Hand-over after the visit to the switchgear builder.

They want a screened T-body separable connector: one per phase, joining a screened single-core cable to an outer-cone bushing. It is fitted and removed only dead and earthed, with ordinary hand tools. Volume is 20,000 a year.

**Ratings:** 24 kV, 630 A, 50 Hz; 125 kV impulse; 25 kA for 1 s. Conductors run at up to 90 °C. Cable boxes are damp and sweat.

**Bushing, EN 50181 type C:** cone 46 mm at the tip, 56 mm at the foot, 90 mm long; earthed collar 70 mm. The copper contact stands 1.5 mm proud of the tip and has an M16 thread in a hole 29 mm deep. They tighten to 50 N m.

**Cable:** 240 mm² stranded copper, crimped to DIN 46235 with die 28.

**From our own range, supplied separately:**
- Cable adapter: 46.5 mm at the nose to 49.5 mm, over 103 mm.
- Insulating plug for the tool opening: 41.5 mm at the tip to 47.5 mm, over 58.5 mm. Its cupped live insert encloses the clamp and picks up an M12 thread 30 mm inside the mouth, at 40 N m.
- Cap for the plug: grips a 74 mm end, 15 mm long.

Everything else between conductor and bushing is ours to deliver.

**Room:** at most 115 mm wide from phase to phase, and at most 250 mm from the bushing's axis to the cable mouth. Mass at most 2.2 kg complete, because one person holds it up while fastening it.

**Safety:** the whole outside must stay at earth potential, with no more than 5 kilo-ohms from any point to the station end of its earth connection. The earth bar is up to 0.7 m away. The cable's own screen carries earth faults.

The designer's answer:

**What the voltage and the clamp ask for**

Voltage to earth is 24/√3 = 13.9 kV in service and 125 kV in the impulse test. The second figure sizes the insulation. The bolted joint carries 630 A. At 50 N m an M16 thread gives about 50/(0.2 × 0.016) = 15.6 kN.

Air is the enemy. Any air pocket between live metal and earth must either be squeezed out or lie inside a conducting shell where there is no field. That leads to three bonded layers of rubber: a live inner screen, insulation and an earthed outer screen.

**Choices weighed**

| Question | Taken | Alternative | Why it loses |
|---|---|---|---|
| Insulation thickness | 12 mm | 8 mm | Field at the 50 mm hub is 125/(25 × ln(33/25)) = 18 kV/mm, against 12.8 with 12 mm. The compound is specified at 22, and the hub's rounded ends raise the field further |
| | | 18 mm | Just fits the width, but adds about 0.5 kg and breaks the 2.2 kg limit |
| Air round the crimp | Enclosed by an inner screen | Left between barrel and insulation | The air would see more than the average of 125/24 = 5.2 kV/mm at impulse; it stands about 3 |
| Clamp | One stud with its own hexagon | Fixed stud and M16 nut | A nut up to 14.8 mm high leaves about 9 mm of M12 for the plug; an 8 mm hexagon leaves 16 |
| Spring under the hexagon | Conical washer, 30 mm across | DIN 6796, 39 mm across | It stands on its rim, which would overhang the 30 mm flat washer and the 32 mm palm |

**Three tapers that push the air out**

Each rubber seat is 1.5 mm smaller across than its mate. The bushing socket runs from 44.5 to 54.5 mm over 90 mm, the plug seat from 40 to 46 mm, and the adapter seat from 45 to 48 mm. The rubber stretches by 3 to 4% and grips along its whole length, with grease at fitting.

A cuff of the outer screen, 68.5 mm in bore, grips the earthed collar. Its mouth flares to 71.5 mm so that it rides on.

**A live shell round crimp and clamp**

The inner screen has a hub 50 mm across and 34 mm long in the crossbar, and a liner in the leg that widens to 53 mm. Both leave at least 12 mm to the outer screen. The liner runs 23 mm past the adapter's stop, so the gap between lug and adapter is covered too.

Its three ends are full beads, of 1.2, 2.4 and 1.9 mm radius, that curl away from the bores. The strongest field then lies in solid rubber and not along a joint face.

The lug's palm is 12 mm thick and the slot 11.4 mm, so the screen presses on the copper and takes its voltage. The fitter can't see the palm. A funnel opening at 30° a side turns it square and leads it into the slot. Its round end stops in a 32 mm throat with the hole on the bushing's axis.

**Current path**

Current goes from conductor to barrel, palm and bushing contact; the stud only clamps. The barrel, 29 mm outside and 21.5 mm in bore, has 297 mm² and carries 2.1 A/mm². The full palm has 378 mm² and carries 1.7 A/mm². About 173 mm² is left beside the hole, but roughly half the current has entered the bushing before that section.

**Clamp, counted along the axis**

Palm 12, flat washer 3 and pressed conical washer 3 mm take 18 of the stud's 42 mm. So 24 mm enters the 29 mm hole: 1.5 diameters, with 5 mm to spare.

The conical washer is 3.5 mm high when free and 2.8 mm thick. At 15.6 kN it is pressed 0.5 of its 0.7 mm, so it still follows settling.

Behind it come the 8 mm hexagon and the 16 mm M12 tail, which ends 30 mm inside the mouth. A deep 22 mm socket, about 32 mm across, takes in the tail and passes down a bore that is nowhere under 40 mm. The plug's 40 N m stays below the stud's 50, so fitting the plug doesn't turn the stud further.

**Keeping the outside at earth**

The outer screen is 2 mm thick over most of its length, and its compound is 100 ohm cm at most. From the bushing end to the earthing eye is about 0.28 m: 1 ohm m × 0.28/(π × 0.079 × 0.002) = 0.56 kilo-ohm, before the narrowing at the eye.

The eyes sit where the leg tapers from 81 to 70 mm, so they reach only 51 mm from its axis. A 2.5 mm² lead, 0.8 m long, bolts to the upper one. It only drains charging current.

Its screw clamps on a stainless bush, 7 mm outside and 8.2 mm long, moulded into the eye. Without the bush, the eye's rubber would be the joint's only spring. Rubber sets with heat and age, and with a slack screw only the cuff's grip on the collar would keep the outside from going live. The washers also squeeze the rim of rubber round the bush, from 9.5 to 8.2 mm.

**Pieces and how they are made at 20,000 a year**

| Piece | Material | Process | What it asks of the shape |
|---|---|---|---|
| Inner screen | Semiconducting EPDM | Rubber injection round three cores | Every bore opens outward |
| Outer screen | Semiconducting EPDM | Rubber injection, parted through the eyes | Thin wall, to stretch off its cores; eye holes along the pull, so that the mould's halves hold the bush by its ends |
| Insulation | Insulating EPDM | Injected under vacuum between the cured screens | A port through the outer screen; no parting line on a sealing face |
| Cable lug | Copper ETP, tinned | Forged, then faced and drilled | 5° draft on the palm's edges; stock on the contact faces |
| Clamping stud | Stainless 304 | Cold headed, threads rolled | No undercuts |

Bought: M16 flat and conical washers, stainless bush, M4 screw, washers and dome nut, ring terminal, shrink sleeve, lead wire and twist tie.

**Order of assembly**

1. Mould both screens, the outer one round its earthing bush. Push the inner one up the outer one's leg. The hub measures √(50² + 34²) = 60.5 mm corner to corner and the leg's mouth is 66 mm, so it passes.
2. Fit polished mandrels, inject the insulation through the 10 mm port in the boss, and cure. The cure bonds the three layers.
3. Draw the mandrels, trim the sprue and paint the boss's face conductive, so the earthed skin is closed.
4. Test each body for withstand and partial discharge.
5. Crimp the ring terminal, shrink its sleeve, bolt it to the upper eye, then hank and tie the lead.
6. On site, with cable and bushing dead and earthed, as for removal: slide the adapter on the cable, crimp the lug, push the body over lug and adapter, push it on the bushing, tighten the stud through the rear opening, fit plug and cap, then connect the lead to the earth bar.

**Check against the brief**

| Target | Verdict |
|---|---|
| Bushing type C, M16 | Met: socket 1.5 mm smaller than the cone; palm meets the contact 91.5 mm behind the socket's shoulder; 24 mm of stud in the 29 mm hole |
| 240 mm², die 28 | Met: 21.5 mm bore, 29 mm barrel |
| Adapter, plug and cap | Met: 1.5 mm grip on both tapers; M12 ends 30 mm inside; 74 mm cap seat, 15 mm long |
| 24 kV, 125 kV impulse | Impulse not met by estimate: 27 kV/mm at the beads against 22. To be tested once that is mended, with plug and adapter fitted |
| 630 A, 90 °C conductor | To be tested for temperature rise |
| 25 kA for 1 s | To be tested; the barrel sees 84 A/mm², the conductor 104 |
| Damp | To be tested |
| 50 N m, ordinary tools | Met: about 100 MPa of tension in the M16 thread, and 200 in the M12 at the plug's 40 N m, against 450 MPa yield for class A2-70; deep 22 mm socket, for removal too |
| Width 115 mm | Met: 102 mm over the eyes |
| 250 mm to the cable mouth | Met: 215 mm |
| 2.2 kg | About 1.85 kg by estimate; to be weighed once beads and insulation have grown |
| Whole outside earthed, 5 kilo-ohms | To be tested after heat ageing, with adapter, plug and cap fitted |
| Earth bar at 0.7 m | Met: 0.8 m lead, its far end cut plain for the fitter to terminate |
| 20,000 a year | Not shown yet: every made piece is moulded, forged or headed, which suits the volume, but cure times and the number of mould cavities have to be worked out |

**Trade-offs, and what stays open**

- The short plug leaves only about 50 mm of joint face between the inner screen and the rear mouth, against about 80 mm at the bushing and in the leg. The field along it must be calculated before release, and it is the first place to watch in the impulse test.
- I estimate a local peak of about 27 kV/mm at the beads during the impulse, above the compound's specified 22. Thicker beads would cut into the 12 mm of insulation, so before release both must grow until a field calculation puts the peak below 22, and the test must then confirm it. That draws on the 13 mm of width and 0.35 kg still free. The model's beads and insulation are still at the sizes given above, not the thicker ones needed.
- The outside's earth hangs on the contact between the upper eye's rubber and its bush. The rubber still sets there, so the resistance from rubber to bush has to be tested after heat ageing.
- The connector may be energised only with adapter, plug and cap fitted and its lead on the earth bar.

design.py (build123d, millimetres) builds the pieces and their assembly, and ends with product, the parts list, where each made piece names the folder of its shop programs. Its other words: bodies: what moves as one, the first standing still; joins: how the copies of a body hold; joints: a tree, each at 0 in the pose drawn; after: joints that move first; flexible: thin and springy; stops: copies that meet at the end of a range; order: each copy with the way it comes from, and how far; show: about six seconds of the product at work; stands: false if it is held, hung or bolted down; comes_out: pulls right out; hosted: borne by the machine named in part_of; part_of: the larger machine; in_place: wound, tied or threaded where it sits; yearly: how many are made in a year; spec: the ratings, loads, sizes and flows of such a product; tools: tool points with their payload; harnesses: wires and cables with their ends, holds and runs, cut to length.

FILE: design.py
"""Screened T-body separable connector, 24 kV 630 A, with its earth lead hanked.

The crossbar lies along y, bushing end toward +y; the cable leg points to -x.
Bushing, cable, cable adapter, insulating plug and cap are its mates and aren't drawn:
their seats stand open, and it may be made live only with all of them fitted.
"""
from math import atan2, copysign, cos, degrees, radians, sin, tan

from build123d import *


# Outside of the crossbar; lengths run from the leg's axis
BAR_D, WAIST_D, CAP_SEAT_D = 78, 76, 74
FRONT, REAR = 108.5, 66
CUFF_AT, WAIST_AT, CAP_SEAT_AT, STEP = 92, 50.5, 48, 1.5
# Outside of the leg; lengths run from the crossbar's axis
LEG, LEG_D, ROOT_D, NOSE_D = 215, 81, 76, 70
ROOT_AT, TAPER_AT, NOSE_AT = 44, 148, 194
BLEND, EDGE_R, RIM_R, SEAM = 2, 1.2, 0.5, 0.2
SCREEN = 2
# Earthing eyes, label panel and filling boss
EYE_AT, EYE_UP, EYE_R, EYE_T, EYE_HOLE, EYE_BLEND = 173, 43.5, 7.5, 9.5, 4.2, 1
BUSH_D, EYE_GRIP = 7, 8.2  # the upper eye's metal bush; the washers squeeze the eye to its length
PANEL_AT, PANEL_L, PANEL_H, PANEL_OUT = 96, 20, 26, 41
BOSS_D, BOSS_OUT = 22, 47
PORT_D, PORT_R = 10, 3  # the insulation is injected through the boss; conductive paint closes it

# Bushing socket for EN 50181 outer cone C
CONE_TIP, CONE_FOOT, CONE_L, COLLAR_D, STEM_PROUD = 46, 56, 90, 70, 1.5
GRIP = 1.5  # the rubber is this much smaller across than bushing, plug and adapter
# Mouths for the plug and the cable adapter
PLUG_MOUTH, ENTRY_D, LEAD_IN = 46, 48, 1.5
PLUG_TIP = 40  # for the maker's own short plug, whose cupped live insert screens hexagon and tail
SEAT_D, STOP_AT = 45, 112  # the adapter's nose stops on a shoulder inside the inner screen
SLOT_GRIP = 0.6  # the inner screen presses on the palm and takes its voltage
SLOT_AT, FUNNEL = 23, 30  # the slot's flanks open by this angle and turn the palm square
THROAT_MOUTH, THROAT_LAND = 37, 6  # flared, so that no rubber is caught in the clamp
CHAMBER_D, SLOT_W = 40, 34  # the lug chamber tapers from one to the other
# Inner screen: a hub in the crossbar, a flat neck round the slot and a liner in the leg
HUB_D, HUB_L = 50, 34
NECK_T, NECK_W, NECK_R = 26, 41, 8
DOME_AT, DOME_D, LINER_D, LINER_END = 32, 44, 53, 135
FRONT_BEAD, REAR_BEAD, LEG_BEAD = 1.2, 2.4, 1.9  # radii of its three fully rounded ends

# Lug for an M16 stud; its barrel is DIN 46235 for 240 mm2, crimping die 28
PALM_W, PALM_T, PALM_L, PALM_HOLE, HOLE_CHAMFER, PALM_CHAMFER = 32, 12, 27, 17, 0.5, 2
STOCK, FORGED_R, DRAFT, DRILL_POINT = 1, 1.5, tan(radians(5)), 0.3
BARREL_D, BARREL_AT, LUG_L, BORE_D, BORE_L = 29, 42, 110, 21.5, 58
# Stud, cold worked to class A2-70: M16 into the bushing at 50 N m, M12 for the plug at 40 N m
STUD_D, STUD_L, HEX_AF, HEX_H, TAIL_D, TAIL_L = 16, 42, 22, 8, 12, 16
STUD_PITCH, TAIL_PITCH, WASHER_D, WASHER_T = 2, 1.75, 30, 3
SPRING_T, SPRING_H = 2.8, 3  # conical washer, 3.5 high when free, as the stud's 16 kN press it

# Compounds
SEMICON = "semiconducting EPDM, 37% conductive carbon black, peroxide cure, 100 ohm cm at most"
DIELECTRIC = "insulating EPDM, no carbon black, strained, peroxide cure, 22 kV/mm at least"

# Earth lead, 2.5 mm2, on a DIN 46234 ring terminal
LEAD_L, LEAD_D, WIRE_PITCH, SMALL_WASHER_T, SCREW_L = 802, 3.7, 3.8, 0.8, 14
RING_T, RING_L, CRIMP_D, CRIMP_L, RING_RISE = 0.8, 12, 3.9, 5, 4
SLEEVE_L, SLEEVE_T, SLEEVE_GRIP = 16, 0.45, 0.05
HANK_AT, HANK_TURN, LOOP_R = 113, -57, 10
TIE_W, TIE_T, TWIST_L, TIE_END = 2.4, 1, 8, 8
# Each loop of the hank: its tip along, across and above the tie's middle
LOOPS = [(44, 1, -2.5), (-46, 2, 5), (43, 4, 3), (-44, 1, -1), (44, -2, -8), (-47, -6, -7), (45, -6, -14)]
# Where the lead passes the tie, before and after each loop: across and up, in pitches
PASSES = [(-1.5, 0.5), (0.5, 0.5), (-0.5, 0.5), (1.5, 0.5), (-0.5, -0.5), (1.5, -0.5), (-1.5, -0.5), (0.5, -0.5)]
APPROACH = [(-17, -12, 2), (-11, -7, 2)]
LAST_STRAND, CUT_END = [(-4, 1.9, -1.9), (-18, 0, -2.5), (-30, -4.5, -3.5)], (-41, -8, -4)

TIP_AT = PALM_T / 2 + STEM_PROUD
SHOULDER_AT = TIP_AT + CONE_L
CUFF_R = (COLLAR_D - GRIP) / 2
STUD_TURNS = (STUD_L - SPRING_H - WASHER_T - PALM_T) / STUD_PITCH
FRONT_RIM = (HUB_D / 2 - FRONT_BEAD, HUB_L / 2 - FRONT_BEAD)  # centres of the inner screen's beads
REAR_RIM = (HUB_D / 2 - REAR_BEAD, REAR_BEAD - HUB_L / 2)
LEG_RIM = (LEG_BEAD - LINER_END, LINER_D / 2 - LEG_BEAD)
ON_FLOOR = (Align.CENTER, Align.CENTER, Align.MIN)
CRIMP = Pos(RING_L - CRIMP_L, 0, CRIMP_D / 2) * Rot(0, 90, 0)
LEG_SIDE = [(0, ROOT_D / 2), (-ROOT_AT, LEG_D / 2), (-TAPER_AT, LEG_D / 2), (-NOSE_AT, NOSE_D / 2), (-LEG, NOSE_D / 2)]
BAR_SIDE = [(CAP_SEAT_D / 2, -REAR), (CAP_SEAT_D / 2, -CAP_SEAT_AT - 2 * STEP), (BAR_D / 2, -CAP_SEAT_AT),
            (BAR_D / 2, WAIST_AT), (WAIST_D / 2, WAIST_AT + STEP), (WAIST_D / 2, CUFF_AT - STEP)]


def tee(inset, front):
    """The solid tee, inset from its outside; front is the profile of the bushing end."""
    with BuildPart() as body:
        with BuildSketch():
            Polygon((0, -REAR), *[(r - inset, y) for r, y in BAR_SIDE], *front, align=None)
        revolve(axis=Axis.Y)
        with BuildSketch(Plane.XZ):
            Polygon((0, 0), *[(x, r - inset) for x, r in LEG_SIDE], (-LEG, 0), align=None)
        revolve(axis=Axis.X)
        fillet(body.edges().filter_by(GeomType.BSPLINE), BLEND + inset)
    return body.part


def filling():
    """All that lies inside the outer screen, up to the bushing's shoulder."""
    with BuildPart() as room:
        add(tee(SCREEN, [(CUFF_R, CUFF_AT), (CUFF_R, SHOULDER_AT), (0, SHOULDER_AT)]))
        with BuildSketch(Plane.YZ):
            Circle(PORT_D / 2)
        extrude(amount=BOSS_OUT)
        fillet(room.edges(Select.NEW), PORT_R)
    return room.part


def sockets():
    """The crossbar's bore: plug taper, throat round the palm, bushing taper, and cuff with its lead-in."""
    foot = (CONE_FOOT - GRIP) / 2
    with BuildPart() as bore:
        with BuildSketch() as side:
            Polygon((0, -REAR - LEAD_IN), (CUFF_R, -REAR - LEAD_IN), (CUFF_R, -REAR), (PLUG_MOUTH / 2, -REAR),
                    (PLUG_TIP / 2, -TIP_AT), (THROAT_MOUTH / 2, -TIP_AT), (PALM_W / 2, -THROAT_LAND / 2),
                    (PALM_W / 2, THROAT_LAND / 2), (THROAT_MOUTH / 2, TIP_AT), ((CONE_TIP - GRIP) / 2, TIP_AT),
                    (foot, SHOULDER_AT), (CUFF_R, SHOULDER_AT), (CUFF_R, FRONT - 2 * LEAD_IN),
                    (CUFF_R + LEAD_IN, FRONT), (0, FRONT), align=None)
            fillet([v for v in side.vertices() if v.X in (PLUG_MOUTH / 2, foot)], LEAD_IN)
        revolve(axis=Axis.Y)
    return bore.part


def cable_way():
    """The leg's bore: adapter seat and stop, lug chamber, and the funnel that turns the palm into its slot."""
    flank = (PALM_T - SLOT_GRIP) / 2
    funnel_l = (CHAMBER_D / 2 - flank) / tan(radians(FUNNEL))
    with BuildPart() as bore:
        with BuildSketch() as side:
            Polygon((0, 0), (0, SLOT_W / 2), (-STOP_AT, CHAMBER_D / 2), (-STOP_AT, SEAT_D / 2), (-LEG, ENTRY_D / 2),
                    (-LEG, NOSE_D / 2), (-LEG - LEAD_IN, NOSE_D / 2), (-LEG - LEAD_IN, 0), align=None)
            fillet([v for v in side.vertices() if v.Y == ENTRY_D / 2], LEAD_IN)
            fillet([v for v in side.vertices() if v.X == -STOP_AT], RIM_R)
        revolve(axis=Axis.X)
        with BuildSketch():
            Polygon((0, flank), (0, CHAMBER_D / 2), (-SLOT_AT - funnel_l, CHAMBER_D / 2), (-SLOT_AT, flank), align=None)
            mirror(about=Plane.XZ)
        extrude(amount=CHAMBER_D / 2, both=True, mode=Mode.SUBTRACT)
    return bore.part


def palm_section(thickness):
    """Across the palm: flat faces, and edges drafted from the forging's parting."""
    edge = PALM_W / 2 - thickness / 2 * DRAFT
    with BuildSketch() as section:
        Polygon((0, -PALM_W / 2), (thickness / 2, -edge), (thickness / 2, edge), (0, PALM_W / 2), align=None)
        mirror(about=Plane.YZ)
    return section.sketch


def eye():
    """The upper earthing eye, with its ramp down to the leg."""
    root = NOSE_D / 2 - SCREEN
    with BuildPart() as tab:
        with BuildSketch(Plane.XZ):
            with BuildLine():
                crown = CenterArc((-EYE_AT, EYE_UP), EYE_R, 180, -125)
                ramp = TangentArc(crown @ 1, (-TAPER_AT, LEG_D / 2 - EDGE_R / 2), tangent=crown % 1)
                Polyline(ramp @ 1, (-TAPER_AT, root), (-EYE_AT - EYE_R, root), crown @ 0)
            make_face()
        extrude(amount=EYE_T / 2, both=True)
        fillet(tab.edges().filter_by(Plane.XZ), EDGE_R)
    return tab.part


def label_panel():
    with BuildPart() as panel:
        with BuildSketch(Plane.XZ):
            with Locations((-PANEL_AT, 0)):
                RectangleRounded(PANEL_L, PANEL_H, 2 * EDGE_R)
        extrude(amount=PANEL_OUT)
        fillet(panel.edges().group_by(Axis.Y)[0], EDGE_R)
    return panel.part


def housing(pierced=True):
    """The housing's outside, as one solid."""
    with BuildPart() as body:
        add(tee(0, [(BAR_D / 2, CUFF_AT), (BAR_D / 2, FRONT), (0, FRONT)]))
        fillet(body.faces().filter_by(GeomType.PLANE).edges(), RIM_R)
        with Locations(Rot(0, 0, 0), Rot(180, 0, 0)):
            add(eye())
        fillet(body.edges(Select.NEW), EYE_BLEND)
        with BuildSketch(Plane.XZ):  # parting seam
            top = [(x, r + SEAM) for x, r in LEG_SIDE[:3]]
            Polygon(*top, *[(x, -z) for x, z in reversed(top)], align=None)
            Circle(BAR_D / 2 + SEAM)
        extrude(amount=SEAM, both=True)
        add(label_panel())
        with BuildSketch(Plane.YZ):  # filling boss
            Circle(BOSS_D / 2)
        extrude(amount=BOSS_OUT)
        fillet(body.edges().group_by(Axis.X)[-1], EDGE_R)
        if pierced:
            for hole, up in ((BUSH_D, EYE_UP), (EYE_HOLE, -EYE_UP)):
                with Locations((-EYE_AT, 0, up)):
                    Cylinder(hole / 2, EYE_T, rotation=(90, 0, 0), mode=Mode.SUBTRACT)
    return body.part


def liner():
    """The inner screen's outside. Each end is a bead that curls off the bore into the insulation"""
    with BuildPart() as body:
        with BuildSketch():
            Polygon((0, REAR_RIM[1]), (HUB_D / 2, REAR_RIM[1]), (HUB_D / 2, FRONT_RIM[1]), (0, FRONT_RIM[1]), align=None)
            with Locations(FRONT_RIM):
                Circle(FRONT_BEAD)
            with Locations(REAR_RIM):
                Circle(REAR_BEAD)
        revolve(axis=Axis.Y)
        with BuildSketch(Plane.YZ):
            RectangleRounded(NECK_T, NECK_W, NECK_R)
        extrude(amount=-DOME_AT - NECK_R)
        with BuildSketch() as side:
            Polygon((-SLOT_AT, 0), (-SLOT_AT, NECK_R), (-DOME_AT, DOME_D / 2), (LEG_RIM[0], LINER_D / 2), (LEG_RIM[0], 0), align=None)
            fillet([v for v in side.vertices() if v.X == -DOME_AT], NECK_R)
            with Locations(LEG_RIM):
                Circle(LEG_BEAD)
        revolve(axis=Axis.X)
    return body.part


def make_outer_screen():
    with BuildPart() as screen:
        add(housing())
        add(filling(), mode=Mode.SUBTRACT)
        add(sockets(), mode=Mode.SUBTRACT)
    return screen.part


def make_insulation():
    with BuildPart() as insulation:
        add(filling())
        for room in (liner(), sockets(), cable_way()):
            add(room, mode=Mode.SUBTRACT)
    return insulation.part


def make_inner_screen():
    with BuildPart() as screen:
        add(liner())
        for room in (sockets(), cable_way()):
            add(room, mode=Mode.SUBTRACT)
    return screen.part


def lug_forging():
    """The lug as forged, with stock on the palm's faces and the barrel's end."""
    end = -LUG_L - STOCK
    with BuildSketch() as section:
        add(palm_section(PALM_T + 2 * STOCK))
        fillet([v for v in section.vertices() if abs(v.X) > STOCK], FORGED_R)
    with BuildPart() as lug:
        with BuildSketch(Plane.YZ):
            add(section.sketch)
        extrude(amount=-BARREL_AT)
        with BuildSketch(Plane.YZ):
            add(section.sketch)
            split(bisect_by=Plane.XZ)
        round_end = revolve(axis=Axis.Y)
        add(Pos(-BARREL_AT, 0, 0) * round_end)
        with BuildSketch() as side:
            Polygon((-PALM_L, 0), (-PALM_L, PALM_T / 2), (-BARREL_AT, BARREL_D / 2),
                    (end, BARREL_D / 2), (end - BARREL_D / 2 * DRAFT, 0), align=None)
            fillet(side.vertices().group_by(Axis.Y)[-1], FORGED_R)
        revolve(axis=Axis.X)
    return lug.part


def make_cable_lug():
    with BuildPart() as lug:
        add(lug_forging())
        with Locations(*[(-PALM_L, y, 0) for y in (PALM_T, -PALM_T)]):  # contact faces
            Box(LUG_L, PALM_T, LUG_L, align=(Align.MIN, Align.CENTER, Align.CENTER), mode=Mode.SUBTRACT)
        with BuildSketch(Plane.YZ.offset(-PALM_CHAMFER)):  # chamfers on the nose, which run out at its flanks
            Polygon((PALM_T / 2, PALM_W / 2), (PALM_T / 2, (PALM_W + PALM_T) / 2), (0, (PALM_W + PALM_T) / 2), align=None)
        nose = revolve(axis=Axis((-PALM_CHAMFER, 0, 0), (0, 1, 0)), revolution_arc=180, mode=Mode.SUBTRACT)
        mirror(nose, Plane.XZ, mode=Mode.SUBTRACT)
        split(bisect_by=Plane.YZ.offset(-LUG_L))
        with Locations(Plane.XZ.offset(PALM_T / 2), Plane.ZX.offset(PALM_T / 2)):
            CounterSinkHole(PALM_HOLE / 2, PALM_HOLE / 2 + HOLE_CHAMFER, counter_sink_angle=90)
        with BuildSketch(Plane((-LUG_L, 0, 0))):  # drilled bore, with a lead-in for the strands
            Polygon((0, 0), (BORE_L + DRILL_POINT * BORE_D, 0), (BORE_L, BORE_D / 2),
                    (HOLE_CHAMFER, BORE_D / 2), (0, BORE_D / 2 + HOLE_CHAMFER), align=None)
        revolve(axis=Axis.X, mode=Mode.SUBTRACT)
    return lug.part


def make_clamping_stud():
    with BuildPart() as stud:
        with BuildSketch():
            RegularPolygon(HEX_AF / 2, 6, major_radius=False)
        extrude(amount=HEX_H)
        with Locations((0, 0, -STUD_L)):
            Cylinder(STUD_D / 2, STUD_L, align=ON_FLOOR)
        Cylinder(TAIL_D / 2, HEX_H + TAIL_L, align=ON_FLOOR)
        ends = stud.edges().group_by(Axis.Z)
        chamfer(ends[0] + ends[-1], LEAD_IN)
    return stud.part


def make_washer(bore, outside, thickness):
    with BuildPart() as washer:
        Cylinder(outside / 2, thickness, align=ON_FLOOR)
        Hole(bore / 2)
    return washer.part


def make_spring_washer():
    with BuildPart() as washer:  # JIS B 1251 1L, M16: its rim stands on the flat washer
        with BuildSketch(Plane.XZ):
            Polygon((WASHER_D / 2, 0), (WASHER_D / 2, SPRING_T), (PALM_HOLE / 2, SPRING_H),
                    (PALM_HOLE / 2, SPRING_H - SPRING_T), align=None)
        revolve(axis=Axis.Z)
    return washer.part


def make_earth_screw():
    with BuildPart() as screw:  # ISO 7045 M4
        Cylinder(4, 3.1, align=ON_FLOOR)
        fillet(screw.edges().sort_by(Axis.Z)[-1], 1.7)
        with Locations((0, 0, -SCREW_L)):
            Cylinder(2, SCREW_L, align=ON_FLOOR)
        with BuildSketch(Plane.XY.offset(3.1)):
            Rectangle(4.4, 1)
            Rectangle(1, 4.4)
        extrude(amount=-2, mode=Mode.SUBTRACT)
    return screw.part


def make_dome_nut():
    with BuildPart() as nut:  # DIN 1587 M4
        Cylinder(3.3, 8, align=ON_FLOOR)
        fillet(nut.edges().sort_by(Axis.Z)[-1], 3.1)
        with BuildSketch():
            RegularPolygon(3.5, 6, major_radius=False)
        extrude(amount=3.2)
        Cylinder(2, 4.8, align=ON_FLOOR, mode=Mode.SUBTRACT)
    return nut.part


def make_ring_terminal():
    with BuildPart() as terminal:
        with BuildSketch():
            Circle(4)
            Rectangle(RING_L - CRIMP_L, CRIMP_D, align=(Align.MIN, Align.CENTER))
            Circle(4.3 / 2, mode=Mode.SUBTRACT)
        extrude(amount=RING_T)
        with Locations(CRIMP):
            add(make_washer(CRIMP_D - 2 * RING_T, CRIMP_D, CRIMP_L))
    return terminal.part


def make_shrink_sleeve():
    """As shrunk: it grips the crimp and necks down on the lead, which it relieves."""
    crimp, lead = (CRIMP_D - SLEEVE_GRIP) / 2, (LEAD_D - SLEEVE_GRIP) / 2
    inside = [(crimp, 0), (crimp, CRIMP_L), (lead, CRIMP_L + SLEEVE_T), (lead, SLEEVE_L)]
    with BuildPart() as sleeve:
        with BuildSketch(Plane.XZ):
            Polygon(*[(r + SLEEVE_T, z) for r, z in inside], *reversed(inside), align=None)
        revolve(axis=Axis.Z)
    return sleeve.part


def make_twist_tie():
    knot = Plane((0, 2 * WIRE_PITCH + TIE_T / 2, WIRE_PITCH / 2), z_dir=(-3, 2.5, -0.5))
    with BuildPart() as tie:
        with BuildSketch(Plane.YZ):
            RectangleRounded(4 * WIRE_PITCH + 2 * TIE_T, 2 * WIRE_PITCH + 2 * TIE_T, WIRE_PITCH / 2 + TIE_T)
            RectangleRounded(4 * WIRE_PITCH, 2 * WIRE_PITCH, WIRE_PITCH / 2, mode=Mode.SUBTRACT)
        extrude(amount=TIE_W / 2, both=True)
        with BuildSketch(knot, mode=Mode.PRIVATE) as ends:
            SlotOverall(1.5 * TIE_W, 2 * TIE_T)
        add(Solid.extrude_linear_with_rotation(ends.sketch.face(), knot.origin, knot.z_dir * TWIST_L, 360))
        with BuildSketch(knot.offset(TWIST_L)):
            SlotOverall(TIE_W, TIE_T)
        extrude(amount=TIE_END)
    return tie.part


POSE = Pos(0, 0, BAR_D / 2 + SEAM) * Rot(0, degrees(atan2(EYE_UP + EYE_R - BAR_D / 2 - SEAM, EYE_AT)), 0)
CLAMP = POSE * Pos(0, -PALM_T / 2, 0) * Rot(90, 0, 0)
NUT_SIDE = POSE * Pos(-EYE_AT, -EYE_GRIP / 2, EYE_UP) * Rot(90, 0, 0)
HEAD_SIDE = POSE * Pos(-EYE_AT, EYE_GRIP / 2, EYE_UP) * Rot(-90, 0, -RING_RISE)
RING = HEAD_SIDE * Pos(0, 0, SMALL_WASHER_T)
HANK = POSE * Pos(-HANK_AT, 0, LEG_D / 2 + SEAM + TIE_T + WIRE_PITCH) * Rot(0, 0, HANK_TURN)


def point(place, *xyz):
    return list((place * Pos(*xyz)).position)


def way(place, *xyz):
    return list((Vector(point(place, *xyz)) - place.position).normalized())


def strand(tip, slot, flank):
    """Half a loop of the hank, from its place in the tie out to its tip."""
    reach, across, up = tip
    v0, w0 = (WIRE_PITCH * n for n in slot)
    bow = copysign(LOOP_R, reach)
    centre = reach - bow
    run = [(centre * t, v0 + (across + flank * bow - v0) * t * t * (3 - 2 * t)) for t in (0.1, 0.4, 0.7)]
    run += [(centre + bow * sin(radians(a)), across + flank * bow * cos(radians(a))) for a in (0, 36, 72)]
    return [(u, v, w0 + (up - w0) * (u / reach) ** 2) for u, v in run]


def hank():
    """The lead's way from its sleeve through all the loops."""
    run = list(APPROACH)
    for tip, start, end in zip(LOOPS, PASSES, PASSES[1:]):
        run += strand(tip, start, -1) + strand(tip, end, 1)[::-1]
    return [point(RING * CRIMP, 0, 0, SLEEVE_L), *[point(HANK, *p) for p in run + LAST_STRAND]]


if __name__ == "__main__":
    small_washer = make_washer(4.3, 9, SMALL_WASHER_T)
    assembly = Compound(children=[
        POSE * make_outer_screen(),  # Outer screen-1
        POSE * make_insulation(),  # Insulation-1
        POSE * make_inner_screen(),  # Inner screen-1
        POSE * make_cable_lug(),  # Cable lug-1
        CLAMP * make_washer(PALM_HOLE, WASHER_D, WASHER_T),  # Clamp washer-1
        CLAMP * Pos(0, 0, WASHER_T) * make_spring_washer(),  # Spring washer-1
        CLAMP * Pos(0, 0, WASHER_T + SPRING_H) * make_clamping_stud(),  # Clamping stud-1
        NUT_SIDE * Pos(0, 0, -EYE_GRIP) * make_washer(4.3, BUSH_D, EYE_GRIP),  # Earth bush-1
        *[side * small_washer for side in (HEAD_SIDE, NUT_SIDE)],  # Earth washer
        RING * make_ring_terminal(),  # Ring terminal-1
        RING * CRIMP * make_shrink_sleeve(),  # Shrink sleeve-1
        RING * Pos(0, 0, RING_T) * make_earth_screw(),  # Earth screw-1
        NUT_SIDE * Pos(0, 0, SMALL_WASHER_T) * make_dome_nut(),  # Dome nut-1
        HANK * make_twist_tie(),  # Twist tie-1
    ])

product = {
    "name": "Screened T-body separable connector, 24 kV 630 A",
    "yearly": 20000,
    "pieces": {
        "Outer screen": {"folder": "outer_screen", "material": "rubber EPDM", "compound": SEMICON, "finish": "#26262a rubber"},
        "Insulation": {"folder": "insulation", "material": "rubber EPDM", "compound": DIELECTRIC, "finish": "#666a74 rubber"},
        "Inner screen": {"folder": "inner_screen", "material": "rubber EPDM", "compound": SEMICON, "finish": "black rubber"},
        "Cable lug": {"folder": "cable_lug", "material": "copper ETP", "finish": "tin"},
        "Clamping stud": {"folder": "clamping_stud", "material": "stainless steel 304", "finish": "stainless steel"},
        "Clamp washer": {"bought": "ISO7089 M16", "material": "stainless steel 304", "finish": "stainless steel"},
        "Spring washer": {"bought": "conical spring washer M16, JIS B 1251 1L, 17 x 30 x 2.8, 3.5 high",
                          "material": "stainless spring steel 301", "finish": "stainless steel", "grams": 11},
        "Earth bush": {"bought": f"plain bush for M4, 4.3 x {BUSH_D} x {EYE_GRIP}, cut from tube",
                       "material": "stainless steel 304", "finish": "stainless steel", "grams": 1.6},
        "Earth washer": {"bought": "ISO7089 M4", "material": "stainless steel 304", "finish": "stainless steel"},
        "Earth screw": {"bought": f"ISO7045 M4x{SCREW_L}", "material": "stainless steel 304", "finish": "stainless steel"},
        "Dome nut": {"bought": "DIN1587 M4", "material": "stainless steel 304", "finish": "stainless steel"},
        "Ring terminal": {"bought": "ring terminal DIN 46234 4-2.5", "material": "copper, tinned", "finish": "tin", "grams": 0.7},
        "Shrink sleeve": {"bought": "heat-shrink sleeve 4.8/2.4 x 16", "material": "polyolefin", "finish": "black plastic",
                          "grams": 0.1, "flexible": True},
        "Twist tie": {"bought": "twist tie 2.4 x 100, coated wire", "material": "PVC", "finish": "white plastic",
                      "grams": 0.3, "flexible": True},  # PVC over a soft steel core
    },
    "bodies": {"housing": [], "stud": ["Clamping stud-1"]},  # its two washers lie loose once it is slackened
    "joints": [{"name": "clamp", "type": "screw", "on": "housing", "moves": "stud", "at": point(CLAMP, 0, 0, 0), "axis": [0, -1, 0],
                "pitch": STUD_PITCH, "range": [0, STUD_TURNS * 360], "hosted": True, "comes_out": True}],  # the bushing has the thread
    "stops": [{"joint": "clamp", "at": 0, "between": ["Clamping stud-1", "Spring washer-1"]}],
    "joins": [
        ["Insulation-1", "Outer screen-1", "overmould"],  # moulded inside it and bonded by the cure
        ["Insulation-1", "Inner screen-1", "overmould"],
        ["Outer screen-1", "Earth bush-1", "overmould"],
        ["Cable lug-1", "Inner screen-1", "clamp"],  # the slot's rubber flanks stand closer than the palm is thick
        ["Shrink sleeve-1", "Ring terminal-1", "press"],  # shrunk on by heat
    ],
    "harnesses": [{
        "name": "Earth lead",
        "after": "Ring terminal-1",  # crimped on the bench; the sleeve then slides along it on to the crimp
        "ends": {"eye": {"on": "Earth screw-1", "drawn": "Ring terminal-1", "by": "ring M4", "after": "Earth screw-1",
                         "at": point(RING, RING_L, 0, CRIMP_D / 2), "out": way(RING, 1, 0, 0)},
                 "earth": {"by": "open", "at": point(HANK, *CUT_END), "out": way(HANK, 3, 1, 0.3)}},
        "runs": [{"via": ["eye", LEAD_L, *hank(), "earth"], "dressed": True}],  # the twist tie holds all eight passes
        "wires": [["PE", "eye.1", "earth.1", "2.5 mm2 yellow flex"]],
    }],
    "order": [
        {"put": ["Earth bush-1"]},
        {"put": ["Outer screen-1"], "in_place": "poured"},  # injected round the bush and cured
        {"put": ["Inner screen-1"], "from": way(POSE, -1, 0, 0), "travel": 250},  # the mandrels hold it until the cure
        {"put": ["Insulation-1"], "in_place": "poured"},  # injected through the boss and cured
        {"put": ["Earth washer-1"], "from": [0, 1, 0], "travel": 20},
        {"group": "terminal", "steps": [{"put": ["Ring terminal-1"]},
                                        {"put": ["Shrink sleeve-1"], "from": way(RING, 1, 0, 0), "travel": 20}]},
        {"put": ["@terminal"], "from": [0, 1, 0], "travel": 20},
        {"put": ["Earth screw-1"], "from": [0, 1, 0], "travel": 30},
        {"put": ["Earth washer-2"], "from": [0, -1, 0], "travel": 20},
        {"put": ["Dome nut-1"], "from": [0, -1, 0], "travel": 20},
        {"put": ["Twist tie-1"], "in_place": "tied"},
        # On site: the lug comes crimped to its cable, and the stud goes in with the body on its bushing
        {"put": ["Cable lug-1"], "from": way(POSE, -1, 0, 0), "travel": 240},
        {"group": "clamp", "steps": [{"put": ["Clamping stud-1"]},
                                     {"put": ["Spring washer-1"], "from": [0, 1, 0], "travel": 50},
                                     {"put": ["Clamp washer-1"], "from": [0, 1, 0], "travel": 50}]},
        {"put": ["@clamp"], "from": [0, -1, 0], "travel": 100},
    ],
    "show": [{"move": {"clamp": STUD_TURNS * 360}, "seconds": 3}, {"move": {"clamp": 0}, "seconds": 3}],
    "stands": False,
    "part_of": "switchgear with outer-cone bushings",
    "spec": {"mates": [*[[layer, "elbow C", point(POSE, 0, SHOULDER_AT, 0), [0, 1, 0]]
                         for layer in ("Insulation-1", "Inner screen-1")],  # one socket runs through both
                       ["Insulation-1", f"maker's insulating plug, taper {PLUG_TIP + GRIP} to {PLUG_MOUTH + GRIP}"],
                       ["Insulation-1", f"maker's cable adapter, taper {SEAT_D + GRIP} to {ENTRY_D + GRIP}"],
                       ["Cable lug-1", "lug M16"], ["Clamping stud-1", "M16"], ["Clamping stud-1", "M12"]],
             "swap": {"pull": [0, -1, 0], "grip": "Outer screen-1", "release": "Clamping stud-1", "live": False, "tools": True},
             "loads": [{"joint": "clamp", "newton_metres": 50}],
             "screen_ohms": 5000,  # at most, from any point of the outer screen to the lead's end
             "volts": 24000, "amps": 630, "hz": 50, "ka": 25, "bil_kv": 125, "watts_lost": 8},  # with all mates fitted
}
